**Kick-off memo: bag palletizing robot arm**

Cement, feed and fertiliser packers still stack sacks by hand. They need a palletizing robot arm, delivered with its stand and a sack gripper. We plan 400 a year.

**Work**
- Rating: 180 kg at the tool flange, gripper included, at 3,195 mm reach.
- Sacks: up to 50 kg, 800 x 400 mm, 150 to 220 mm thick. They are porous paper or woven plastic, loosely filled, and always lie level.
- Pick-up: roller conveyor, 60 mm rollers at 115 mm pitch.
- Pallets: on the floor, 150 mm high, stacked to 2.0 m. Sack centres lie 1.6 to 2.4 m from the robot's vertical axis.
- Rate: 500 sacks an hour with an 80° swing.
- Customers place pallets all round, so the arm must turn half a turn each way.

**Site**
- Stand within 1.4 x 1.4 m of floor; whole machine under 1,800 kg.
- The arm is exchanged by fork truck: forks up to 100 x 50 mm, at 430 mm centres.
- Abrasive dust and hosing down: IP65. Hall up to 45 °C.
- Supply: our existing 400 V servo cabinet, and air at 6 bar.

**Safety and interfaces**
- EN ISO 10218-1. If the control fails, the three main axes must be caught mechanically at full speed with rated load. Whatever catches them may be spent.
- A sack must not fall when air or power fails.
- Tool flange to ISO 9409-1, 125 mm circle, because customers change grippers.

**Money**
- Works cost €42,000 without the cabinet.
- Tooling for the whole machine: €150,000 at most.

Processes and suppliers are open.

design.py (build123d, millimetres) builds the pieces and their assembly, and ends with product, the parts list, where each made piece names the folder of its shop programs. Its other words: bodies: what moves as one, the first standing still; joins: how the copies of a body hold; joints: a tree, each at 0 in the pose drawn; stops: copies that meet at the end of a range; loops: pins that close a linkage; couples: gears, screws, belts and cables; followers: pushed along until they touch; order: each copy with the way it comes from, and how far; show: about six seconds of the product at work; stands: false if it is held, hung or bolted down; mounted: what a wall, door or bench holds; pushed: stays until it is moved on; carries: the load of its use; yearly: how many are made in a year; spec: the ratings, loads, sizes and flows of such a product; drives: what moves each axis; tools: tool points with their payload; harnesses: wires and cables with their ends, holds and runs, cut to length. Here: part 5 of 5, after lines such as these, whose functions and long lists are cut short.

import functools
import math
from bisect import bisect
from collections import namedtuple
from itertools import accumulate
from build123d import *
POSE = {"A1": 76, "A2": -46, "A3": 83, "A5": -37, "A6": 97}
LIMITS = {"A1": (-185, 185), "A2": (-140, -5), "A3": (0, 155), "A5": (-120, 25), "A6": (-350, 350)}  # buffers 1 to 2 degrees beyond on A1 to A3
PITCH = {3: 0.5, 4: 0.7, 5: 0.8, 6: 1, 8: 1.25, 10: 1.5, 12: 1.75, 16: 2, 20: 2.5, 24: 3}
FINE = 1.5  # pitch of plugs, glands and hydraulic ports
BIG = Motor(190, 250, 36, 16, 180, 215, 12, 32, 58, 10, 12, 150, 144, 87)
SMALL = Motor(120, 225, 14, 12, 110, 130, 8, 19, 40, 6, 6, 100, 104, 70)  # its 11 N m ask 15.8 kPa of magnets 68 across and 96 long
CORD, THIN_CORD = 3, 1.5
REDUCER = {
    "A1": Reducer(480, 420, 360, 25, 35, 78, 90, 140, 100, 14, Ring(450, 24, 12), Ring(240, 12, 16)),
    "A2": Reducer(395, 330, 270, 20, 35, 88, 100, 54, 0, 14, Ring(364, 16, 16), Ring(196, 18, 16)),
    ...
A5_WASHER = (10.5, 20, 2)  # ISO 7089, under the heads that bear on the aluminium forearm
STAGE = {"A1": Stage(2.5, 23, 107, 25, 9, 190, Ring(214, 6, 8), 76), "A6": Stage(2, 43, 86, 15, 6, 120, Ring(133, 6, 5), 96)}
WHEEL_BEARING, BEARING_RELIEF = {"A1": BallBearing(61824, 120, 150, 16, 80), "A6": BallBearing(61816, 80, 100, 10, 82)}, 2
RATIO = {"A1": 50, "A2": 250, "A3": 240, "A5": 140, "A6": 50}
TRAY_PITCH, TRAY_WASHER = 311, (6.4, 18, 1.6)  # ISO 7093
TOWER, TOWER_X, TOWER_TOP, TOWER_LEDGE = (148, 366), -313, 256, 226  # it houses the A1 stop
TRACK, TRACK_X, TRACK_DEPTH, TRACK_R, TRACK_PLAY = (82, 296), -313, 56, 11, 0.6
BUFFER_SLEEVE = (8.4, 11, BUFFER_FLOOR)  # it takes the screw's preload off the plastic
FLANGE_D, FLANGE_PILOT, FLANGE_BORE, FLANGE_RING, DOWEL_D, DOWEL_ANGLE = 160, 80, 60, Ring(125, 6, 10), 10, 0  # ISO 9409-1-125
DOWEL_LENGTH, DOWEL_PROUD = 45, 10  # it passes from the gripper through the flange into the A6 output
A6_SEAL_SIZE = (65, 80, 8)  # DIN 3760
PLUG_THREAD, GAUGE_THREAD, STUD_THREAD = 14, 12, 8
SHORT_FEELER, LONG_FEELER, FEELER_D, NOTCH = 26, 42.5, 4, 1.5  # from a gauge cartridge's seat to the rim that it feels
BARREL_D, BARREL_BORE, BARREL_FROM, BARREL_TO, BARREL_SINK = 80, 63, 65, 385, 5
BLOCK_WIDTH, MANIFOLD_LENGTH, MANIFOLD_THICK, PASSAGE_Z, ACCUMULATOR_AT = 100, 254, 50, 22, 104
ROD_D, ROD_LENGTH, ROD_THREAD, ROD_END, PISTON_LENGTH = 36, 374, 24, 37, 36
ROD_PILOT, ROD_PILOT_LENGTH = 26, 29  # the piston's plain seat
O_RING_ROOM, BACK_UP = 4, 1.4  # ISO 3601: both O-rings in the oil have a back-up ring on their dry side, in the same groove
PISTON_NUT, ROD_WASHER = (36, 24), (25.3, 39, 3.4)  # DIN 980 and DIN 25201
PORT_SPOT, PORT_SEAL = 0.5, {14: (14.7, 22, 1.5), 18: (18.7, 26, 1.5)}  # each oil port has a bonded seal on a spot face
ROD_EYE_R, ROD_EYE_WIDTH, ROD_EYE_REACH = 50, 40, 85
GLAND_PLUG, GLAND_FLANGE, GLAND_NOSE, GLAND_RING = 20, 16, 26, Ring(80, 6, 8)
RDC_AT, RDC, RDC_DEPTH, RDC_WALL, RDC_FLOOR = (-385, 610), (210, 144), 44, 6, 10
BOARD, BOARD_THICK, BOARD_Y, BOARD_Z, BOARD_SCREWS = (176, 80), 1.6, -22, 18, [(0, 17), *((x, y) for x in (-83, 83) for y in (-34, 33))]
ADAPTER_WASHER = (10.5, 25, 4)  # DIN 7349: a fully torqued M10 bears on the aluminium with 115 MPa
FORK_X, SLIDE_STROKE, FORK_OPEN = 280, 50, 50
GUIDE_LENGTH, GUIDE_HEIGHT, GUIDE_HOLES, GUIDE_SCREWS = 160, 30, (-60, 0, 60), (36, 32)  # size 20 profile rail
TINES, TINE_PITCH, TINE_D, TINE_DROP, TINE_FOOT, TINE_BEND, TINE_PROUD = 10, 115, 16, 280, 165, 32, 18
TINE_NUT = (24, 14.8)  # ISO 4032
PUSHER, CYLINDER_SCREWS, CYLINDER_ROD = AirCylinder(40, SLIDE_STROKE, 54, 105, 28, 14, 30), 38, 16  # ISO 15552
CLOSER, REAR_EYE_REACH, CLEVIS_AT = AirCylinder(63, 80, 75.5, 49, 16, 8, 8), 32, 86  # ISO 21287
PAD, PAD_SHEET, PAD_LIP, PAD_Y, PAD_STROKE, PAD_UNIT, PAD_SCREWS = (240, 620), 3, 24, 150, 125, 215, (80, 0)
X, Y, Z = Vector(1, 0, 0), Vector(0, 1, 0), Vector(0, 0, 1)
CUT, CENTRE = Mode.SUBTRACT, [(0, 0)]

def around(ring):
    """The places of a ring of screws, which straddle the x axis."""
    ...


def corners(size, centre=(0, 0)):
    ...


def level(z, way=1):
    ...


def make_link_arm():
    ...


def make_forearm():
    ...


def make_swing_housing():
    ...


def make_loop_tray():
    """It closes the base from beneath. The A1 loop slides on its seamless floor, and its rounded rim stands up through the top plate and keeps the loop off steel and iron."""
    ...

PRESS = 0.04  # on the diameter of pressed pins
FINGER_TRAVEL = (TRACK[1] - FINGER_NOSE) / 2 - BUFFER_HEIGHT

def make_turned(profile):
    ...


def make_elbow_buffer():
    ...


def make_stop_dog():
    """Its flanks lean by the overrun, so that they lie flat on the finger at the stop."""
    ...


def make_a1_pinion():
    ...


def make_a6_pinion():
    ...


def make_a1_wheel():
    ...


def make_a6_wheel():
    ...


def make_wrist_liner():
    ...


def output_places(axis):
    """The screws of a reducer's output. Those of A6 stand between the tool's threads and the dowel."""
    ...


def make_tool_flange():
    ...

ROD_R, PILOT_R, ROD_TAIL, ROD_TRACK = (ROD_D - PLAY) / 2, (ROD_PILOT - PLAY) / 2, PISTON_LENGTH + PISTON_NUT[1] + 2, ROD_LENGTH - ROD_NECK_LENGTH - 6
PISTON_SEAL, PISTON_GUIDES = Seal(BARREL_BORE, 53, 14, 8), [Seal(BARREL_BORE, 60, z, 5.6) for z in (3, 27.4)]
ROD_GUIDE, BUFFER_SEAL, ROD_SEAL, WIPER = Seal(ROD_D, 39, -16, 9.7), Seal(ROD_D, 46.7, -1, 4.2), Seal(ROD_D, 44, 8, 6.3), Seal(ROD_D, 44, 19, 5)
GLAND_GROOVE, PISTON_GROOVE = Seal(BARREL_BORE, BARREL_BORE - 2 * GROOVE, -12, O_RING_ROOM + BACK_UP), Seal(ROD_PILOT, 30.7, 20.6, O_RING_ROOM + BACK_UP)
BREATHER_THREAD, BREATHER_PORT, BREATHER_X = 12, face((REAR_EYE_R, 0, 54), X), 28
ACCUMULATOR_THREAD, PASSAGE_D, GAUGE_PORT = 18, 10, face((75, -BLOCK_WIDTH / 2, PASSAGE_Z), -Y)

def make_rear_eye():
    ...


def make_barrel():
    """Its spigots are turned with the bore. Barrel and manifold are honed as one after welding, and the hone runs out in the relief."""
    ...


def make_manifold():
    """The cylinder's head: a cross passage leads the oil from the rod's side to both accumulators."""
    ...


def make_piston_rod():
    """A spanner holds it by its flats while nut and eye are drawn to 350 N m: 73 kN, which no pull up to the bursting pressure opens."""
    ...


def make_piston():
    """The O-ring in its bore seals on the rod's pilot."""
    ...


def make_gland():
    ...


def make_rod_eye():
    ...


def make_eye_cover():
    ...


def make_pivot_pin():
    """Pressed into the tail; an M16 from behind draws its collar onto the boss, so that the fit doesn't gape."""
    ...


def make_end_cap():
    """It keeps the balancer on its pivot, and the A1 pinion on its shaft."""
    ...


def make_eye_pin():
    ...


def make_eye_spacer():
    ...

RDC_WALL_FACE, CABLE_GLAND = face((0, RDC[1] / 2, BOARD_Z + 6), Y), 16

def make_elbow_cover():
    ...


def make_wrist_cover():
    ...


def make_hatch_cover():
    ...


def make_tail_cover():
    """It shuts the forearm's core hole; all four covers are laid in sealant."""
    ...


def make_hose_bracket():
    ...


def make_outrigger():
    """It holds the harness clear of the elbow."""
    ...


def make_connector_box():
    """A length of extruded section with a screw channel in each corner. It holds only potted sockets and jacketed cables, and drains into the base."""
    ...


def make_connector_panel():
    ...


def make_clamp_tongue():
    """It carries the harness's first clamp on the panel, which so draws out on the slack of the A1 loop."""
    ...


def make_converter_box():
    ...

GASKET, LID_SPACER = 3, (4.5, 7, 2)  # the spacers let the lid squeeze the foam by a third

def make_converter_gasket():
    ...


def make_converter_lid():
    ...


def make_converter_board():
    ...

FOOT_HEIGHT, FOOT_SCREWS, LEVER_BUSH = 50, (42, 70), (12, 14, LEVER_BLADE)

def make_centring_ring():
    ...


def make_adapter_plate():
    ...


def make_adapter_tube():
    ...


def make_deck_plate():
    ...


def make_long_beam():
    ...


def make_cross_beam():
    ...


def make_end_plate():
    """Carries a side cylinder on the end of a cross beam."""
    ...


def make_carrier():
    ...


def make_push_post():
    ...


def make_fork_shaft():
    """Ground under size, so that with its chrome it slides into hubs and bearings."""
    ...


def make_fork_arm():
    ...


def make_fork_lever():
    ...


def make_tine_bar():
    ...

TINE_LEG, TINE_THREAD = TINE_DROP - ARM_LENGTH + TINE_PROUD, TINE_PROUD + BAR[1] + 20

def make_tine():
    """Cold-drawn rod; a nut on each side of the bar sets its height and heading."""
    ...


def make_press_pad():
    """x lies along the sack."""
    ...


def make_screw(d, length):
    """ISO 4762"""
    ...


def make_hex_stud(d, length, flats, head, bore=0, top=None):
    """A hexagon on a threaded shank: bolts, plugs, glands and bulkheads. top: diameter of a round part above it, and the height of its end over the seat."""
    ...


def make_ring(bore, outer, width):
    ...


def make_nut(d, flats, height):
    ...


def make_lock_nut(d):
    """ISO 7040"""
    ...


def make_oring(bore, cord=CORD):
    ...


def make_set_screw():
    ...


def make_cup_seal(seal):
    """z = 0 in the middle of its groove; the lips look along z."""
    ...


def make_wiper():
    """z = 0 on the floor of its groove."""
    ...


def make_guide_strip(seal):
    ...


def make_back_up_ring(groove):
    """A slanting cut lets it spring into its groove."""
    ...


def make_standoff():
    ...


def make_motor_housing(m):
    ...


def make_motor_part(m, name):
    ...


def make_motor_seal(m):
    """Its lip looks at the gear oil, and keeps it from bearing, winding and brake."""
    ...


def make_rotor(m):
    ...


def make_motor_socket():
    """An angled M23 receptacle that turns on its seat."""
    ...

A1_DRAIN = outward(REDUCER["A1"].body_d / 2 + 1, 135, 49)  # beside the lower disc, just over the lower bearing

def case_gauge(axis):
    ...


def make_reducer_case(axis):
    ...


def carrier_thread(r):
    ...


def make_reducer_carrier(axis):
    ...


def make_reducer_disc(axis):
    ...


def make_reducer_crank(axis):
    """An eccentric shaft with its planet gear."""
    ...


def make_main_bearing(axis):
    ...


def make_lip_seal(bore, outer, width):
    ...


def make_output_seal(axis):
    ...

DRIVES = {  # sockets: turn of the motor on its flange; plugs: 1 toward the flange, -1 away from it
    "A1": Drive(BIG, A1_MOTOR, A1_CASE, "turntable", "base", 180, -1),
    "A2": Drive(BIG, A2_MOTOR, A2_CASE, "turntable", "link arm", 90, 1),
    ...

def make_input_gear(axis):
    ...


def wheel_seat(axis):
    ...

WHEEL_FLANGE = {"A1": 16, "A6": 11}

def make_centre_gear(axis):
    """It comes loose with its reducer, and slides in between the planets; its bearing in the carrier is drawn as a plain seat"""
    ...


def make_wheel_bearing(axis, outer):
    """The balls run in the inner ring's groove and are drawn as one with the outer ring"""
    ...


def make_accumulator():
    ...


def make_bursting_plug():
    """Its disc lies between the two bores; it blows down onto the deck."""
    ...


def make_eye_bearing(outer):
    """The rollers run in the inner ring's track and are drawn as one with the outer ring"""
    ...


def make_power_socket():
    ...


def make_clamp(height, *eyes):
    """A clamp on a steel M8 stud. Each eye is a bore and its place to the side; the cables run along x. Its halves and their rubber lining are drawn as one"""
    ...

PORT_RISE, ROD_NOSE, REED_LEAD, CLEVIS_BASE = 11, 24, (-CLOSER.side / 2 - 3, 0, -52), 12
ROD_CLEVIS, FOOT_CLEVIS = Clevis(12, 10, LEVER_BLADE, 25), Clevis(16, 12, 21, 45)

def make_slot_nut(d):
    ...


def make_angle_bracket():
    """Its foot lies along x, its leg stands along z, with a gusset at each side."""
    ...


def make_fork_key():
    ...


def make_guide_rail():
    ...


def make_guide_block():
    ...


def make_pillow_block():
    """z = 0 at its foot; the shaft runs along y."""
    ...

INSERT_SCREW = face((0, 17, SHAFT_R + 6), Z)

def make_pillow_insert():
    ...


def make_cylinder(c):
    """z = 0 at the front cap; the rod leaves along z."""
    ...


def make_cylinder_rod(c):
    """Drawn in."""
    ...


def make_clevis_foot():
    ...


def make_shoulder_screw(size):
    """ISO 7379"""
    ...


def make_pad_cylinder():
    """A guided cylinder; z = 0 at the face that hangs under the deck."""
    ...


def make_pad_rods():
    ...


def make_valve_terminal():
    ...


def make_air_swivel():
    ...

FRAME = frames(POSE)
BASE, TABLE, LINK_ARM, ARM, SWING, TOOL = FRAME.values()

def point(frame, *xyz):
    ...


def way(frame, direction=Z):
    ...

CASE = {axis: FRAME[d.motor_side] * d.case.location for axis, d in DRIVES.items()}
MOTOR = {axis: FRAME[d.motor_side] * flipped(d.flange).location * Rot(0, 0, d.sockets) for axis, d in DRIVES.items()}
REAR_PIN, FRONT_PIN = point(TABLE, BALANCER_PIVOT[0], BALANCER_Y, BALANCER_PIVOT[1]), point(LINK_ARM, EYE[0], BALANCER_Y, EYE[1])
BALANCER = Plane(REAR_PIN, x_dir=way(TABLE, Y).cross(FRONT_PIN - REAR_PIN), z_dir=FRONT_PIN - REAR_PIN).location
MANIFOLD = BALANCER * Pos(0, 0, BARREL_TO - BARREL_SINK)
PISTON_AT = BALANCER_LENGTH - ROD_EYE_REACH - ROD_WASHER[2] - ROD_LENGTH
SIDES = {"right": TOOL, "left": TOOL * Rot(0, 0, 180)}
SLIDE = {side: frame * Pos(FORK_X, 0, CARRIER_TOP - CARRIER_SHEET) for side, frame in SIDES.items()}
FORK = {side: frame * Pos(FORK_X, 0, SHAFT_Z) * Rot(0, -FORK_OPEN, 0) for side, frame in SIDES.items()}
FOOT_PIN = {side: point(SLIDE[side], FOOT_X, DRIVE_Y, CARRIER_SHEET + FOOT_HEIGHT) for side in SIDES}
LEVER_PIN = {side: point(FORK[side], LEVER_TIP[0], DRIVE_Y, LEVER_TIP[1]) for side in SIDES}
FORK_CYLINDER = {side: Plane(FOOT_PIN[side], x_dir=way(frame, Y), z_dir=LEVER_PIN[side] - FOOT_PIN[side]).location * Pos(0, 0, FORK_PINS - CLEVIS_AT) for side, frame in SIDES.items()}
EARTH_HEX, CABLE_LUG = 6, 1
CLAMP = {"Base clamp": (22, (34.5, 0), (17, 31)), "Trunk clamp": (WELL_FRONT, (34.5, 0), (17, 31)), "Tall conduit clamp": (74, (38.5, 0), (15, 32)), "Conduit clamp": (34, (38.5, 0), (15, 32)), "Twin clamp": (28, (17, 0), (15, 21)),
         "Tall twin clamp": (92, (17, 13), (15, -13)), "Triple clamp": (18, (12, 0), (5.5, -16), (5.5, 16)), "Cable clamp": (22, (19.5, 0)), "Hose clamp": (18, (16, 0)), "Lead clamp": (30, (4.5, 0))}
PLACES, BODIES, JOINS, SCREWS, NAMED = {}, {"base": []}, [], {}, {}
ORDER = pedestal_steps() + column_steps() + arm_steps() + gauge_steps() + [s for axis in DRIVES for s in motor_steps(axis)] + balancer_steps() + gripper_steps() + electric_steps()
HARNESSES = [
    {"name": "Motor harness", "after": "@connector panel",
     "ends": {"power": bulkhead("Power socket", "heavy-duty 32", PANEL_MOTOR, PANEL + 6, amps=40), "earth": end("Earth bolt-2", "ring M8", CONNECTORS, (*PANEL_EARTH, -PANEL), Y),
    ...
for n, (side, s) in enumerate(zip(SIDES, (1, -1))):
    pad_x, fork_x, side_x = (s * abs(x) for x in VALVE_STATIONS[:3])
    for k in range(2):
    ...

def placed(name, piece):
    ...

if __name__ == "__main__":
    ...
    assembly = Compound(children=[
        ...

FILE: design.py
        *placed("A1 wheel bearing outer ring", make_wheel_bearing("A1", True)),  # A1 wheel bearing outer ring
        *placed("A1 wheel", make_a1_wheel()),  # A1 wheel
        *placed("Stop dog", make_stop_dog()),  # Stop dog
        *placed("Link arm", make_link_arm()),  # Link arm
        *placed("Conduit clamp", make_clamp(*CLAMP["Conduit clamp"])),  # Conduit clamp
        *placed("A2 reducer case", make_reducer_case("A2")),  # A2 reducer case
        *placed("A2 main bearing", make_main_bearing("A2")),  # A2 main bearing
        *placed("A2 output seal", make_output_seal("A2")),  # A2 output seal
        *placed("A2 reducer carrier", make_reducer_carrier("A2")),  # A2 reducer carrier
        *placed("A2 cycloid disc", make_reducer_disc("A2")),  # A2 cycloid disc
        *placed("A2 crankshaft", make_reducer_crank("A2")),  # A2 crankshaft
        *placed("A2 case O-ring", make_oring(REDUCER["A2"].body_d - 5.5)),  # A2 case O-ring
        *placed("Forearm", make_forearm()),  # Forearm
        *placed("Elbow buffer", make_elbow_buffer()),  # Elbow buffer
        *placed("Hatch cover", make_hatch_cover()),  # Hatch cover
        *placed("Tail cover", make_tail_cover()),  # Tail cover
        *placed("Twin clamp", make_clamp(*CLAMP["Twin clamp"])),  # Twin clamp
        *placed("A3 reducer case", make_reducer_case("A3")),  # A3 reducer case
        *placed("A3 main bearing", make_main_bearing("A3")),  # A3 main bearing
        *placed("A3 output seal", make_output_seal("A3")),  # A3 output seal
        *placed("A3 reducer carrier", make_reducer_carrier("A3")),  # A3 reducer carrier
        *placed("A3 cycloid disc", make_reducer_disc("A3")),  # A3 cycloid disc
        *placed("A3 crankshaft", make_reducer_crank("A3")),  # A3 crankshaft
        *placed("A3 case O-ring", make_oring(REDUCER["A3"].body_d - 5.5)),  # A3 case O-ring
        *placed("Outrigger", make_outrigger()),  # Outrigger
        *placed("Cable clamp", make_clamp(*CLAMP["Cable clamp"])),  # Cable clamp
        *placed("Tool flange", make_tool_flange()),  # Tool flange
        *placed("Flange seal", make_lip_seal(A6_SEAL_SIZE[0] - 0.4, A6_SEAL_SIZE[1] + 0.3, A6_SEAL_SIZE[2])),  # Flange seal
        *placed("Flange O-ring", make_oring(92)),  # Flange O-ring
        *placed("Wrist liner", make_wrist_liner()),  # Wrist liner
        *placed("Wrist liner O-ring", make_oring(63, THIN_CORD)),  # Wrist liner O-ring
        *placed("Swing housing", make_swing_housing()),  # Swing housing
        *placed("Tall twin clamp", make_clamp(*CLAMP["Tall twin clamp"])),  # Tall twin clamp
        *placed("A6 reducer case", make_reducer_case("A6")),  # A6 reducer case
        *placed("A6 main bearing", make_main_bearing("A6")),  # A6 main bearing
        *placed("A6 output seal", make_output_seal("A6")),  # A6 output seal
        *placed("A6 reducer carrier", make_reducer_carrier("A6")),  # A6 reducer carrier
        *placed("A6 cycloid disc", make_reducer_disc("A6")),  # A6 cycloid disc
        *placed("A6 crankshaft", make_reducer_crank("A6")),  # A6 crankshaft
        *placed("A6 case O-ring", make_oring(REDUCER["A6"].body_d - 5.5)),  # A6 case O-ring
        *placed("A6 centre gear", make_centre_gear("A6")),  # A6 centre gear
        *placed("A6 wheel bearing inner ring", make_wheel_bearing("A6", False)),  # A6 wheel bearing inner ring
        *placed("A6 wheel bearing outer ring", make_wheel_bearing("A6", True)),  # A6 wheel bearing outer ring
        *placed("A6 wheel", make_a6_wheel()),  # A6 wheel
        *placed("A5 reducer case", make_reducer_case("A5")),  # A5 reducer case
        *placed("A5 main bearing", make_main_bearing("A5")),  # A5 main bearing
        *placed("A5 output seal", make_output_seal("A5")),  # A5 output seal
        *placed("A5 reducer carrier", make_reducer_carrier("A5")),  # A5 reducer carrier
        *placed("A5 cycloid disc", make_reducer_disc("A5")),  # A5 cycloid disc
        *placed("A5 crankshaft", make_reducer_crank("A5")),  # A5 crankshaft
        *placed("A5 case O-ring", make_oring(REDUCER["A5"].body_d - 5.5)),  # A5 case O-ring
        *placed("Flange dowel", make_turned([(0, 0), (4, 0), (DOWEL_D / 2, 1), (DOWEL_D / 2, DOWEL_LENGTH - 1), (4, DOWEL_LENGTH), (0, DOWEL_LENGTH)])),  # Flange dowel
        *placed("Hose bracket", make_hose_bracket()),  # Hose bracket
        *placed("Hose clamp", make_clamp(*CLAMP["Hose clamp"])),  # Hose clamp
        *placed("Elbow cover", make_elbow_cover()),  # Elbow cover
        *placed("Wrist cover", make_wrist_cover()),  # Wrist cover
        *placed("Wrist washer", make_ring(*A5_WASHER)),  # Wrist washer
        *placed("Main motor stator", make_motor_part(BIG, "stator")),  # Main motor stator
        *placed("Main motor rotor", make_rotor(BIG)),  # Main motor rotor
        *placed("Main motor socket", make_motor_socket()),  # Main motor socket
        *placed("Main motor housing", make_motor_housing(BIG)),  # Main motor housing
        *placed("Main motor bearing", make_motor_part(BIG, "front bearing")),  # Main motor bearing
        *placed("Main motor brake", make_motor_part(BIG, "brake")),  # Main motor brake
        *placed("Main motor resolver", make_motor_part(BIG, "resolver")),  # Main motor resolver
        *placed("Main motor seal", make_motor_seal(BIG)),  # Main motor seal
        *placed("Main motor O-ring", make_oring(BIG.oring)),  # Main motor O-ring
        *placed("A1 pinion", make_a1_pinion()),  # A1 pinion
        *placed("End cap", make_end_cap()),  # End cap
        *placed("A2 input gear", make_input_gear("A2")),  # A2 input gear
        *placed("A3 input gear", make_input_gear("A3")),  # A3 input gear
        *placed("Wrist motor stator", make_motor_part(SMALL, "stator")),  # Wrist motor stator
        *placed("Wrist motor rotor", make_rotor(SMALL)),  # Wrist motor rotor
        *placed("Wrist motor socket", make_motor_socket()),  # Wrist motor socket
        *placed("Wrist motor housing", make_motor_housing(SMALL)),  # Wrist motor housing
        *placed("Wrist motor bearing", make_motor_part(SMALL, "front bearing")),  # Wrist motor bearing
        *placed("Wrist motor brake", make_motor_part(SMALL, "brake")),  # Wrist motor brake
        *placed("Wrist motor resolver", make_motor_part(SMALL, "resolver")),  # Wrist motor resolver
        *placed("Wrist motor seal", make_motor_seal(SMALL)),  # Wrist motor seal
        *placed("Wrist motor O-ring", make_oring(SMALL.oring)),  # Wrist motor O-ring
        *placed("A5 input gear", make_input_gear("A5")),  # A5 input gear
        *placed("A6 pinion", make_a6_pinion()),  # A6 pinion
        *placed("Pinion washer", make_ring(6.6, 26, 3)),  # Pinion washer
        *placed("Gland", make_gland()),  # Gland
        *placed("Barrel O-ring", make_oring(BARREL_BORE - 5.5)),  # Barrel O-ring
        *placed("Barrel back-up ring", make_back_up_ring(GLAND_GROOVE)),  # Barrel back-up ring
        *placed("Buffer seal", make_cup_seal(BUFFER_SEAL)),  # Buffer seal
        *placed("Rod seal", make_cup_seal(ROD_SEAL)),  # Rod seal
        *placed("Wiper", make_wiper()),  # Wiper
        *placed("Rod guide strip", make_guide_strip(ROD_GUIDE)),  # Rod guide strip
        *placed("Piston seal", make_cup_seal(PISTON_SEAL)),  # Piston seal
        *placed("Piston guide strip", make_guide_strip(PISTON_GUIDES[0])),  # Piston guide strip
        *placed("Breather", make_hex_stud(BREATHER_THREAD, 10, 17, 6, top=(20, 20))),  # Breather
        *placed("Piston rod", make_piston_rod()),  # Piston rod
        *placed("Piston", make_piston()),  # Piston
        *placed("Piston O-ring", make_oring(25.5)),  # Piston O-ring
        *placed("Piston back-up ring", make_back_up_ring(PISTON_GROOVE)),  # Piston back-up ring
        *placed("Piston nut", make_nut(ROD_THREAD, *PISTON_NUT)),  # Piston nut
        *placed("Rod washer", make_ring(*ROD_WASHER)),  # Rod washer
        *placed("Rear eye", make_rear_eye()),  # Rear eye
        *placed("Barrel", make_barrel()),  # Barrel
        *placed("Manifold", make_manifold()),  # Manifold
        *placed("Accumulator", make_accumulator()),  # Accumulator
        *placed("Pressure gauge", make_hex_stud(PLUG_THREAD, 12, 22, 15, top=(50, 41))),  # Pressure gauge
        *placed("Bursting plug", make_bursting_plug()),  # Bursting plug
        *placed("Port plug", make_hex_stud(PLUG_THREAD, 12, 22, 8)),  # Port plug
        *placed("Port seal M14", make_ring(*PORT_SEAL[14])),  # Port seal M14
        *placed("Port seal M18", make_ring(*PORT_SEAL[18])),  # Port seal M18
        *placed("Rod eye", make_rod_eye()),  # Rod eye
        *placed("Eye bearing inner ring", make_eye_bearing(False)),  # Eye bearing inner ring
        *placed("Eye bearing outer ring", make_eye_bearing(True)),  # Eye bearing outer ring
        *placed("Eye cover", make_eye_cover()),  # Eye cover
        *placed("Grease nipple", make_hex_stud(6, 6, 7, 3, top=(6.5, 10))),  # Grease nipple
        *placed("Eye spacer", make_eye_spacer()),  # Eye spacer
        *placed("Pivot pin", make_pivot_pin()),  # Pivot pin
        *placed("Eye pin", make_eye_pin()),  # Eye pin
        *placed("Deck plate", make_deck_plate()),  # Deck plate
        *placed("Adapter tube", make_adapter_tube()),  # Adapter tube
        *placed("Adapter plate", make_adapter_plate()),  # Adapter plate
        *placed("Adapter washer", make_ring(*ADAPTER_WASHER)),  # Adapter washer
        *placed("Long beam", make_long_beam()),  # Long beam
        *placed("Slot nut M8", make_slot_nut(8)),  # Slot nut M8
        *placed("Angle bracket", make_angle_bracket()),  # Angle bracket
        *placed("Cross beam", make_cross_beam()),  # Cross beam
        *placed("Slot nut M5", make_slot_nut(5)),  # Slot nut M5
        *placed("Guide rail", make_guide_rail()),  # Guide rail
        *placed("Guide block", make_guide_block()),  # Guide block
        *placed("Carrier", make_carrier()),  # Carrier
        *placed("Push post", make_push_post()),  # Push post
        *placed("Side cylinder", make_cylinder(PUSHER)),  # Side cylinder
        *placed("Side cylinder rod", make_cylinder_rod(PUSHER)),  # Side cylinder rod
        *placed("End plate", make_end_plate()),  # End plate
        *placed("Fork shaft", make_fork_shaft()),  # Fork shaft
        *placed("Fork key", make_fork_key()),  # Fork key
        *placed("Fork lever", make_fork_lever()),  # Fork lever
        *placed("Lever bush", make_ring(LEVER_BUSH[0], LEVER_BUSH[1] + PRESS, LEVER_BUSH[2])),  # Lever bush
        *placed("Fork arm", make_fork_arm()),  # Fork arm
        *placed("Tine bar", make_tine_bar()),  # Tine bar
        *placed("Tine", make_tine()),  # Tine
        *placed("Tine nut", make_nut(TINE_D, *TINE_NUT)),  # Tine nut
        *placed("Pillow block", make_pillow_block()),  # Pillow block
        *placed("Pillow insert", make_pillow_insert()),  # Pillow insert
        *placed("Set screw", make_set_screw()),  # Set screw
        *placed("Lock nut M10", make_lock_nut(10)),  # Lock nut M10
        *placed("Fork cylinder", make_cylinder(CLOSER)),  # Fork cylinder
        *placed("Fork cylinder rod", make_cylinder_rod(CLOSER)),  # Fork cylinder rod
        *placed("Clevis foot", make_clevis_foot()),  # Clevis foot
        *placed("Foot pin", make_shoulder_screw(FOOT_CLEVIS)),  # Foot pin
        *placed("Lock nut M12", make_lock_nut(12)),  # Lock nut M12
        *placed("Clevis pin", make_shoulder_screw(ROD_CLEVIS)),  # Clevis pin
        *placed("Pad cylinder", make_pad_cylinder()),  # Pad cylinder
        *placed("Pad rods", make_pad_rods()),  # Pad rods
        *placed("Press pad", make_press_pad()),  # Press pad
        *placed("Valve terminal", make_valve_terminal()),  # Valve terminal
        *placed("Lead clamp", make_clamp(*CLAMP["Lead clamp"])),  # Lead clamp
        *placed("Air swivel", make_air_swivel()),  # Air swivel
        *placed("Centring ring", make_centring_ring()),  # Centring ring
        *placed("Connector panel", make_connector_panel()),  # Connector panel

        *placed("Power socket", make_power_socket()),  # Power socket
        *placed("Data socket", make_hex_stud(20, 8, 27, 5, top=(23, 24))),  # Data socket
        *placed("Tool socket", make_hex_stud(16, 8, 19, 4, top=(12, 15))),  # Tool socket
        *placed("Air inlet", make_hex_stud(16, 8, 19, 6, 6, (16, 22))),  # Air inlet
        *placed("Clamp tongue", make_clamp_tongue()),  # Clamp tongue
        *placed("Base clamp", make_clamp(*CLAMP["Base clamp"])),  # Base clamp
        *placed("Loop tray", make_loop_tray()),  # Loop tray
        *placed("Tray washer", make_ring(*TRAY_WASHER)),  # Tray washer
        *placed("Converter box", make_converter_box()),  # Converter box
        *placed("Sealing washer", make_ring(6.7, 11, 1)),  # Sealing washer
        *placed("Cable gland", make_hex_stud(CABLE_GLAND, 6, 20, 14, 5.5, (18, 22))),  # Cable gland
        *placed("Standoff", make_standoff()),  # Standoff
        *placed("Converter board", make_converter_board()),  # Converter board
        *placed("Connector box", make_connector_box()),  # Connector box
        *placed("Converter gasket", make_converter_gasket()),  # Converter gasket
        *placed("Lid spacer", make_ring(*LID_SPACER)),  # Lid spacer
        *placed("Converter lid", make_converter_lid()),  # Converter lid
        *placed("Screw M3x6", make_screw(3, 6)),  # Screw M3x6
        *placed("Screw M4x10", make_screw(4, 10)),  # Screw M4x10
        *placed("Screw M4x16", make_screw(4, 16)),  # Screw M4x16
        *placed("Screw M5x12", make_screw(5, 12)),  # Screw M5x12
        *placed("Screw M5x16", make_screw(5, 16)),  # Screw M5x16
        *placed("Screw M5x20", make_screw(5, 20)),  # Screw M5x20
        *placed("Screw M6x12", make_screw(6, 12)),  # Screw M6x12
        *placed("Screw M6x16", make_screw(6, 16)),  # Screw M6x16
        *placed("Screw M6x20", make_screw(6, 20)),  # Screw M6x20
        *placed("Screw M6x25", make_screw(6, 25)),  # Screw M6x25
        *placed("Screw M8x12", make_screw(8, 12)),  # Screw M8x12
        *placed("Screw M8x16", make_screw(8, 16)),  # Screw M8x16
        *placed("Screw M8x20", make_screw(8, 20)),  # Screw M8x20
        *placed("Screw M8x25", make_screw(8, 25)),  # Screw M8x25
        *placed("Screw M8x30", make_screw(8, 30)),  # Screw M8x30
        *placed("Screw M8x35", make_screw(8, 35)),  # Screw M8x35
        *placed("Screw M8x40", make_screw(8, 40)),  # Screw M8x40
        *placed("Screw M8x45", make_screw(8, 45)),  # Screw M8x45
        *placed("Screw M8x65", make_screw(8, 65)),  # Screw M8x65
        *placed("Screw M8x140", make_screw(8, 140)),  # Screw M8x140
        *placed("Screw M10x35", make_screw(10, 35)),  # Screw M10x35
        *placed("Screw M10x40", make_screw(10, 40)),  # Screw M10x40
        *placed("Screw M12x25", make_screw(12, 25)),  # Screw M12x25
        *placed("Screw M12x30", make_screw(12, 30)),  # Screw M12x30
        *placed("Screw M12x35", make_screw(12, 35)),  # Screw M12x35
        *placed("Screw M12x50", make_screw(12, 50)),  # Screw M12x50
        *placed("Screw M12x60", make_screw(12, 60)),  # Screw M12x60
        *placed("Screw M12x70", make_screw(12, 70)),  # Screw M12x70
        *placed("Screw M16x45", make_screw(16, 45)),  # Screw M16x45
        *placed("Screw M16x50", make_screw(16, 50)),  # Screw M16x50
        *placed("Screw M16x55", make_screw(16, 55)),  # Screw M16x55
        *placed("Screw M16x65", make_screw(16, 65)),  # Screw M16x65
    ])

# ================================================================ Product
ORANGE, BLACK, YELLOW, SILVER = "#f2601c paint", "#1b1c1e paint", "#e0b014 paint", "aluminium"
IRON, CAST_ALLOY, S235, S355, CHROMOLY = "ductile iron", "aluminium A356", "mild steel S235", "structural steel S355", "alloy steel 42CrMo4"
MADE = {
    (S235, BLACK): ["Leg", "Rail", "Upper rail", "Foot"],
    (S355, YELLOW): ["Hose bracket"],
    (IRON, BLACK): ["Base"],
    (IRON, ORANGE): ["Turntable", "Link arm"],
    (CAST_ALLOY, ORANGE): ["Forearm", "Swing housing"],
    (S355, BLACK): ["Top plate", "Stop lid", "Rear eye", "Barrel", "Manifold", "Rod eye"],
    (S355, ORANGE): ["Outrigger"],
    ("PA6", "black plastic"): ["Buffer", "Elbow buffer"],
    ("HDPE", "black plastic"): ["Loop tray"],
    (S355, "blackened steel"): ["End cap", "Eye cover"],
    (S355, "zinc steel"): ["Fork lever"],
    ("steel C45", "blackened steel"): ["Base liner", "Wrist liner"],
    (CHROMOLY, BLACK): ["Stop dog"],
    (CHROMOLY, "blackened steel"): ["Round pin", "Flatted pin", "Stop finger", "Tool flange", "Pivot pin", "Eye pin"],
    (CHROMOLY, "chrome"): ["Piston rod", "Fork shaft"],
    ("free-cutting steel 11SMnPb30", "blackened steel"): ["Eye spacer"],
    ("cast iron", "blackened steel"): ["Piston", "Gland"],
    (CHROMOLY, "steel"): ["A1 pinion", "A6 pinion", "A1 wheel", "A6 wheel"],
    ("aluminium 5052-H32", ORANGE): ["Elbow cover", "Wrist cover", "Hatch cover", "Tail cover"],
    ("aluminium 5052-H32", SILVER): ["Connector panel", "Converter lid", "Carrier", "Press pad"],
    ("aluminium 6063-T6", SILVER): ["Connector box", "Long beam", "Cross beam"],
    ("aluminium 6061-T6", SILVER): ["Converter box", "Centring ring", "Adapter plate", "Adapter tube", "Deck plate", "End plate", "Push post", "Fork arm", "Tine bar", "Clamp tongue"],
    ("stainless steel 304", "stainless steel"): ["Tine"],
    ("foam", "black rubber"): ["Converter gasket"],  # closed-cell EPDM
    ("FR4", "green plastic"): ["Converter board"],
}


def bought(name, finish, material, grams=None, threads=()):
    return {"bought": name, "finish": finish, "material": material, **({"grams": grams} if grams else {}), **({"threads": list(threads)} if threads else {})}


def male(d, length, pitch=None, z=0):
    return [{"male": True, "d": d, "pitch": pitch or PITCH[d], "from": [0, 0, z], "to": [0, 0, z - length]}]


def female(plane, points, d, depth, pitch=None):
    return [{"male": False, "d": d, "pitch": pitch or PITCH[d], "from": point(plane.location, x, y, 0), "to": point(plane.location, x, y, -depth)} for x, y in points]


PIECES = {name: {"folder": name.lower().replace(" ", "_"), "material": material, "finish": finish} for (material, finish), names in MADE.items() for name in names}
PIECES["Piston rod"]["threads"] = male(ROD_THREAD, ROD_TAIL - ROD_PILOT_LENGTH, FINE, -ROD_PILOT_LENGTH) + male(ROD_THREAD, -ROD_END, FINE, ROD_LENGTH)
PIECES["Rod eye"]["threads"] = female(level(-ROD_EYE_REACH, -1), CENTRE, ROD_THREAD, ROD_END, FINE)
PIECES["Tine"]["threads"] = male(TINE_D, TINE_THREAD)
PIECES |= {name: {"bought": size} for name, size in SCREWS.items()}
PIECES |= {name: {"bought": size} for name, size in {"Base bolt": "ISO4017 M24x60", "Base washer": "ISO7089 M24", "Tine nut": "ISO4032 M16", "Flange dowel": f"ISO2338 {DOWEL_D}x{DOWEL_LENGTH}",
                                                     "Set screw": "ISO4026 M6x6", "Barrel O-ring": "ORING 57.5x3", "Piston O-ring": "ORING 25.5x3", "Wrist washer": "ISO7089 M10",
                                                     "Base liner O-ring": "ORING 95x3", "Wrist liner O-ring": "ORING 63x1.5", "Flange O-ring": "ORING 92x3"}.items()}
PIECES |= {f"Lock nut M{d}": {"bought": f"ISO7040 M{d}"} for d in (8, 10, 12)}

for size, m, unit, grams in (("Main", BIG, "AC servo motor 400 V 6.6 kW at 3000 rpm, 4500 rpm at most, 27 N m at 16 A, with FKM shaft seal, 24 V holding brake and resolver", (7000, 9500, 6000, 350, 2300, 200)),
                             ("Wrist", SMALL, "AC servo motor 400 V 2.3 kW at 3000 rpm, 4500 rpm at most, 11 N m at 6.5 A, with FKM shaft seal, 24 V holding brake and resolver", (1750, 3700, 2950, 120, 800, 150))):
    PIECES[f"{size} motor housing"] = bought(unit, "#17181a paint", "aluminium", grams[0])
    PIECES |= {f"{size} motor {part}": bought(unit, look, "steel", mass) for part, look, mass in zip(("stator", "rotor", "bearing", "brake", "resolver"), ("copper", "steel", "steel", "blackened steel", "brass"), grams[1:])}
    PIECES[f"{size} motor rotor"]["threads"] = female(level(m.reach), CENTRE, m.end_screw, 2.5 * m.end_screw)
    PIECES[f"{size} motor socket"] = bought(unit, "nickel", "zinc", 90)
    PIECES[f"{size} motor seal"] = bought(unit, "brown rubber", "rubber FKM")
    PIECES[f"{size} motor O-ring"] = {"bought": f"ORING {m.oring}x{CORD}"}

for axis, r in REDUCER.items():
    unit = f"two-stage cycloidal reducer {r.flange_d}, {RATIO[axis]}:1, {'hollow, ' if r.bore else ''}with main bearings and {'gauge port' if axis == 'A6' else 'zero notch'}"
    PIECES |= {f"{axis} {part}": bought(unit, "steel", "steel") for part in ("main bearing", "cycloid disc", "crankshaft", "centre gear" if r.bore else "input gear")}
    if r.bore:
        PIECES[f"{axis} centre gear"]["threads"] = female(level(wheel_seat(axis), -1), around(STAGE[axis].ring), STAGE[axis].ring.screw, WHEEL_FLANGE[axis])
        PIECES |= {f"{axis} wheel bearing {ring} ring": bought("deep groove ball bearing {}-2RZ, {} x {} x {}".format(*WHEEL_BEARING[axis]), "steel", "steel") for ring in ("inner", "outer")}
    PIECES[f"{axis} reducer case"] = bought(unit, ORANGE, IRON)
    PIECES[f"{axis} reducer carrier"] = bought(unit, "blackened steel", IRON, threads=female(level(r.output), output_places(axis), r.carrier_ring.screw, carrier_thread(r)))
    PIECES[f"{axis} output seal"] = bought(unit, "brown rubber", "rubber FKM")
    PIECES[f"{axis} case O-ring"] = {"bought": f"ORING {r.body_d - 5.5}x{CORD}"}
PIECES["A1 reducer case"]["threads"] = female(A1_DRAIN, CENTRE, PLUG_THREAD, 12, FINE)
PIECES["A6 reducer case"]["threads"] = female(case_gauge("A6"), CENTRE, GAUGE_THREAD, 12, 1)

SIDE_UNIT, FORK_UNIT = "pneumatic cylinder ISO 15552 40 x 50 with elbows", "compact pneumatic cylinder ISO 21287 63 x 80 with end cushions for 4.8 J, elbows, rear eye, rod clevis, reed switch and, on the closing port, a pilot-operated check valve with manual vent"
PAD_UNIT_NAME, GUIDE_UNIT, PILLOW_UNIT, EYE_UNIT = "guided pneumatic cylinder 32 x 125", "linear guide size 20", "pillow block bearing UCP205", "sealed spherical roller bearing BS2-2207-2RS"
PIECES |= {
    "Lever bush": bought("wrapped plain bush ISO 3547 12 x 14 x 12", "bronze", "phosphor bronze", 4),
    "Grease nipple": bought("grease nipple DIN 71412 A M6", "zinc steel", "steel", 3, male(6, 6)),
    "Sealing washer": bought("bonded sealing washer M6", "zinc steel", "steel"),
    "Adapter washer": bought("heavy washer DIN 7349 10.5 x 25 x 4, hardened to 300 HV", "zinc steel", "steel"),
    "Tray washer": bought("large washer ISO 7093 M6", "zinc steel", "steel"),
    "Buffer sleeve": bought("spacer {} x {} x {}".format(*BUFFER_SLEEVE), "zinc steel", "steel"),
    "Lid spacer": bought("spacer 4.5 x 7 x 2", "stainless steel", "steel"),
    "Flange seal": bought("shaft seal DIN 3760 65 x 80 x 8", "brown rubber", "rubber FKM", 22),
    "Pinion washer": bought("shaft end washer 6.6 x 26 x 3", "zinc steel", "steel", 10),
    "Liner seal": bought("shaft seal DIN 3760 100 x 120 x 12", "brown rubber", "rubber FKM", 60),
    "Oil plug": bought("magnetic screw plug DIN 7604 M14x1.5 with seal", "zinc steel", "steel", 30, male(PLUG_THREAD, 10, FINE)),
    "Taper plug": bought("taper screw plug DIN 906 M14x1.5", "blackened steel", "steel", 10, male(PLUG_THREAD, 10, FINE)),
    **{name: bought(f"mastering gauge cartridge M12x1 with cap and sprung feeler {feeler}", "white plastic", "steel", 45, male(GAUGE_THREAD, 11, 1))
       for name, feeler in (("Gauge cartridge", SHORT_FEELER), ("Long gauge cartridge", LONG_FEELER), ("Shoulder gauge cartridge", LONG_FEELER))},
    "Piston seal": bought("polyurethane piston U-cup ISO 5597 63 x 53, 400 bar", "blue rubber", "rubber"),
    "Buffer seal": bought("polyurethane rod buffer seal ISO 7425 36 x 46.7 with back-up ring, 400 bar", "blue rubber", "rubber"),
    "Rod seal": bought("polyurethane rod U-cup ISO 5597 36 x 44, 400 bar", "blue rubber", "rubber"),
    "Wiper": bought("polyurethane wiper ISO 6195 A 36 x 44 x 5 / 8", "blue rubber", "rubber"),
    **{name: bought(f"bronze-filled PTFE guide band {seal.width} x 1.5, from the roll", "brown plastic", "PTFE") | {"flexible": True}
       for name, seal in (("Piston guide strip", PISTON_GUIDES[0]), ("Rod guide strip", ROD_GUIDE))},
    **{name: bought("PTFE back-up ring ISO 3601-4, scarf-cut, {:g} x {:g} x {:g}".format(*sorted(groove[:2]), BACK_UP), "white plastic", "PTFE") | {"flexible": True}
       for name, groove in (("Barrel back-up ring", GLAND_GROOVE), ("Piston back-up ring", PISTON_GROOVE))},
    "Breather": bought("breather filter M12x1.5, 10 micron, with splash cap", "nickel", "brass", 30, male(BREATHER_THREAD, 10, FINE)),
    "Fork key": bought("parallel key DIN 6885 A 8 x 7 x 28", "steel", "steel"),
    "Angle bracket": bought("gusseted angle bracket 40 x 40 for slot 8", "zinc steel", "zinc"),
    "Piston nut": bought("all-metal lock nut DIN 980 V M24x1.5, class 10", "zinc steel", "steel", 120, female(level(PISTON_NUT[1]), CENTRE, ROD_THREAD, PISTON_NUT[1], FINE)),
    "Rod washer": bought("wedge-locking washer pair DIN 25201 M24", "zinc steel", "steel"),
    "Accumulator": bought("diaphragm accumulator 0.95 l, 350 bar, nitrogen at 110 bar", BLACK, "steel", 3700, male(ACCUMULATOR_THREAD, 14, FINE)),
    "Pressure gauge": bought("damped pressure gauge 400 bar with filling valve M14x1.5", "stainless steel", "steel", 150, male(PLUG_THREAD, 12, FINE)),
    "Bursting plug": bought("bursting disc plug 330 bar M14x1.5", "stainless steel", "steel", 45, male(PLUG_THREAD, 12, FINE)),
    "Port plug": bought("hydraulic hexagon plug M14x1.5, 400 bar", "zinc steel", "steel", 40, male(PLUG_THREAD, 12, FINE)),
    **{f"Port seal M{d}": bought("bonded sealing washer {} x {} x {}, self-centring, with NBR lip".format(*size), "zinc steel", "steel") for d, size in PORT_SEAL.items()},
    "Eye bearing inner ring": bought(EYE_UNIT, "steel", "steel", 150),
    "Eye bearing outer ring": bought(EYE_UNIT, "steel", "steel", 290),
    "Power socket": bought("modular heavy-duty bulkhead socket 24 B, 500 V: 9 contacts of 40 A, 16 of 16 A, 7 leading earths, potted behind", "grey paint", "aluminium", 450),
    "Data socket": bought("M23 panel socket, 9 poles, potted behind", "nickel", "brass", 70, male(20, 8, FINE)),
    "Tool socket": bought("M12 panel socket, 5 poles, potted behind", "nickel", "brass", 25, male(16, 8, FINE)),
    "Air inlet": bought("push-in bulkhead fitting M16x1.5", "nickel", "brass", 35, male(16, 8, FINE)),
    "Earth bolt": bought("earthing stud M8", "brass", "brass", 25, male(8, 16) + male(8, -20, z=EARTH_HEX)),
    "Cable gland": bought("EMC cable gland M16x1.5", "nickel", "brass", 22, male(CABLE_GLAND, 6, FINE)),
    "Standoff": bought("hexagon standoff M3 x 8", "brass", "brass", 2, male(3, 5) + female(level(BOARD_Z - RDC_FLOOR), CENTRE, 3, 6)),
    **{name: bought(f"rubber-lined cable clamp {' + '.join(str(bore) for bore, _ in eyes)} on M8 stud, {height} high", "blackened steel", "steel", threads=male(STUD_THREAD, 9))
       for name, (height, *eyes) in CLAMP.items()},
    **{f"Slot nut M{d}": bought(f"heavy slot nut 8 M{d} with guide ridge", "zinc steel", "steel", 17, female(level(3), CENTRE, d, 10)) for d in (5, 8)},
    "Guide rail": bought(GUIDE_UNIT, "steel", "steel", 350),
    "Guide block": bought(GUIDE_UNIT, "steel", "steel", 300, female(level(GUIDE_HEIGHT), corners(GUIDE_SCREWS), 5, 8)),
    "Pillow block": bought(PILLOW_UNIT, "light grey paint", "cast iron", 600),
    "Pillow insert": bought(PILLOW_UNIT, "blackened steel", "steel", 190, female(INSERT_SCREW, CENTRE, 6, 6)),
    "Side cylinder": bought(SIDE_UNIT, SILVER, "aluminium", 680, female(Plane.XY, corners((CYLINDER_SCREWS, CYLINDER_SCREWS)), 6, 16)),
    "Side cylinder rod": bought(SIDE_UNIT, "chrome", "steel", 280, male(12, -ROD_NOSE, 1.25, PUSHER.shoulder)),
    "Fork cylinder": bought(FORK_UNIT, SILVER, "aluminium", 1430),
    "Fork cylinder rod": bought(FORK_UNIT, "chrome", "steel", 520),
    "Clevis foot": bought("clevis foot for bore 63", "zinc steel", "steel", 760),
    **{name: bought(f"shoulder screw ISO 7379 {size.pin} x {size.width}", "blackened steel", "steel", threads=male(size.thread, size.thread + 6, z=-size.width))
       for name, size in (("Clevis pin", ROD_CLEVIS), ("Foot pin", FOOT_CLEVIS))},
    "Pad cylinder": bought(PAD_UNIT_NAME, SILVER, "aluminium", 1900, female(Plane.XY, corners(PAD_SCREWS), 8, 18)),
    "Pad rods": bought(PAD_UNIT_NAME, "chrome", "steel", 1200, female(level(-PAD_UNIT, -1), corners(PAD_SCREWS), 8, 12)),
    "Air swivel": bought("rotary union for air, push-in 10, on an M8 stud", "nickel", "brass", 130, male(STUD_THREAD, 9)),
    "Valve terminal": bought("IO-Link valve terminal 24 V 8 W, six 5/2 double-solenoid valves with throttles, two regulators, inlet check valve, two inputs", "dark grey plastic", "aluminium", 1500),
}


def hinge(name, on_body, moves, at, axis, **more):
    return {"name": name, "type": "hinge", "on": on_body, "moves": moves, "at": at, "axis": axis, **more}


def slide_joint(name, on_body, moves, at, axis, travel):
    return {"name": name, "type": "slide", "on": on_body, "moves": moves, "at": at, "axis": axis, "range": travel}


LINKS = list(FRAME)
AXIS = {axis: way(FRAME[link], Z if axis in STAGE else Y) for axis, link in zip(DRIVES, LINKS[1:])}
JOINTS = [hinge(axis, parent, link, FRAME[link].position, AXIS[axis], range=[limit - POSE[axis] for limit in LIMITS[axis]]) for axis, parent, link in zip(DRIVES, LINKS, LINKS[1:])]
COUPLES, LOOPS = [], []
for (axis, d), link in zip(DRIVES.items(), LINKS[1:]):
    ratio = RATIO[axis] if link == d.output_side else -RATIO[axis]
    JOINTS.append(hinge(f"{axis} rotor", d.motor_side, f"{axis} rotor", MOTOR[axis].position, AXIS[axis]))
    if axis in STAGE:
        JOINTS.append(hinge(f"{axis} wheel", d.motor_side, f"{axis} wheel", CASE[axis].position, AXIS[axis]))
        COUPLES += [{"follows": f"{axis} wheel", "drive": axis, "ratio": ratio, "between": [f"{axis} centre gear-1", f"{axis} crankshaft-1"], "unit": True},
                    {"follows": f"{axis} rotor", "drive": f"{axis} wheel", "ratio": -STAGE[axis].wheel / STAGE[axis].pinion, "between": [f"{axis} pinion-1", f"{axis} wheel-1"]}]
    else:
        COUPLES.append({"follows": f"{axis} rotor", "drive": axis, "ratio": ratio, "between": [f"{axis} input gear-1", f"{axis} crankshaft-1"], "unit": True})

JOINTS += [hinge("balancer pivot", "turntable", "balancer barrel", REAR_PIN, AXIS["A2"]),
           slide_joint("balancer stroke", "balancer barrel", "balancer rod", REAR_PIN, way(BALANCER),
                       [BARREL_FROM + ROD_TAIL - PISTON_AT, BARREL_TO - BARREL_SINK + MANIFOLD_THICK - GLAND_PLUG - PISTON_AT]),
           slide_joint("stop finger", "base", "stop finger", point(BASE, TRACK_X, 0, TOWER_TOP - TRACK_DEPTH / 2), way(BASE, Y), [-FINGER_TRAVEL, FINGER_TRAVEL])]
LOOPS.append({"between": ["balancer rod", "link arm"], "at": FRONT_PIN, "axis": AXIS["A2"]})

# Torque at the joint: motor torque x ratio x 0.85; cylinders at 6 bar.
# The balancer, filled to 120 bar over 1.75 l of gas, stands at 173 bar at full reach and takes 6800 N m off A2, which then holds 180 kg with 3300 N m at most. Its pull is not listed
# A fast full stroke of 0.51 l gives 219 bar and 46 kN at 20 C, 252 bar and 53 kN at 55 C; the disc bursts at 330 bar and 69 kN.
RATINGS = {"A1": (5300, 12000, 105), "A2": (5700, 14000, 107), "A3": (5500, 11000, 112), "A5": (1300, 2600, 173), "A6": (930, 1900, 242)}
POWERED = [{"joint": axis, "by": NAMED[f"{axis} motor"], "rated": rated, "peak": peak, "speed": speed, "brake": True} for axis, (rated, peak, speed) in RATINGS.items()]
for side, frame in SIDES.items():
    JOINTS += [slide_joint(f"{side} slide", "flange", f"{side} slide", SLIDE[side].position, way(frame, -X), [0, SLIDE_STROKE]),
               hinge(f"{side} fork", f"{side} slide", f"{side} fork", FORK[side].position, way(frame, Y), range=[0, FORK_OPEN]),
               hinge(f"{side} swivel", f"{side} slide", f"{side} barrel", FOOT_PIN[side], way(frame, Y)),
               slide_joint(f"{side} stroke", f"{side} barrel", f"{side} rod", FOOT_PIN[side], way(FORK_CYLINDER[side]), [-0.25, CLOSER.stroke - 0.25])]
    LOOPS.append({"between": [f"{side} rod", f"{side} fork"], "at": LEVER_PIN[side], "axis": way(frame, Y)})
    POWERED += [{"joint": f"{side} slide", "by": NAMED[side, 1], "rated": 1260, "peak": 1500, "speed": 200},
                {"joint": f"{side} fork", "by": NAMED[side], "rated": 143, "peak": 159, "speed": 200}]
JOINTS.append(slide_joint("pad", "flange", "pad", TOOL.position, way(TOOL, -Z), [0, PAD_STROKE]))
POWERED.append({"joint": "pad", "by": NAMED["pad", 0], "rated": 240, "peak": 720, "speed": 300})


def reach(a1, a2, a3, a6, seconds):
    """A5 keeps the flange level."""
    return {"move": {"A1": a1, "A2": a2, "A3": a3, "A5": -a2 - a3, "A6": a6}, "seconds": seconds}


def grip(shut):
    return {"move": {"pad": shut * PAD_STROKE, **{f"{side} {part}": shut * travel for side in SIDES for part, travel in (("fork", FORK_OPEN), ("slide", SLIDE_STROKE))}}, "seconds": 0.5}


product = {
    "name": "Five-axis bag palletizing robot",
    "yearly": 400,
    "pieces": PIECES,
    "bodies": BODIES,
    "joins": JOINS,
    "joints": JOINTS,
    "couples": COUPLES,
    "loops": LOOPS,
    "stops": [{"joint": "stop finger", "at": at, "between": ["Stop finger-1", f"Buffer-{k + 1}"]} for k, at in enumerate((FINGER_TRAVEL, -FINGER_TRAVEL))],
    "followers": [{"joint": "stop finger", "between": ["Stop finger-1", "Stop dog-1"], "pushed": True}],
    "drives": POWERED,
    "tools": [{"on": "Tool flange-1", "at": TOOL.position, "payload_kg": 180}],
    "carries": [{"on": [f"Tine-{row + k}" for row in (0, TINES) for k in range(3, 9)], "newtons": 490}],  # a sack of 50 kg
    "harnesses": HARNESSES,
    "order": ORDER,
    # Down onto the conveyor, grip, lift, swing over the pallet, lower, drop, and back
    "show": [reach(0, 7, 2, 0, 0.7), grip(1), reach(0, -22, 10, 0, 0.8), reach(-80, -30, 25, 90, 1.2), reach(-80, -2, 22, 90, 0.8), grip(0), reach(-70, -28, 18, 70, 0.7), reach(0, 0, 0, 0, 1.2)],
    "stands": False,
    "mounted": [f"Foot-{k}" for k in range(1, 5)],
    "spec": {"grams": 1092000 + 466000 + 92000,
             "ip": 65, "volts": 400, "loads": [{"in": "Barrel-1", "bar": 330}], "mates": [["Tool flange-1", "PCD 125"]],
             "flows": [{"of": "oil", "bar": 252, "in": point(MANIFOLD, end * (ROD_D + BARREL_BORE) / 4, 0, PASSAGE_Z), "out": point(MANIFOLD, end * ACCUMULATOR_AT, 0, 0), "bore": 6} for end in (1, -1)]},
}
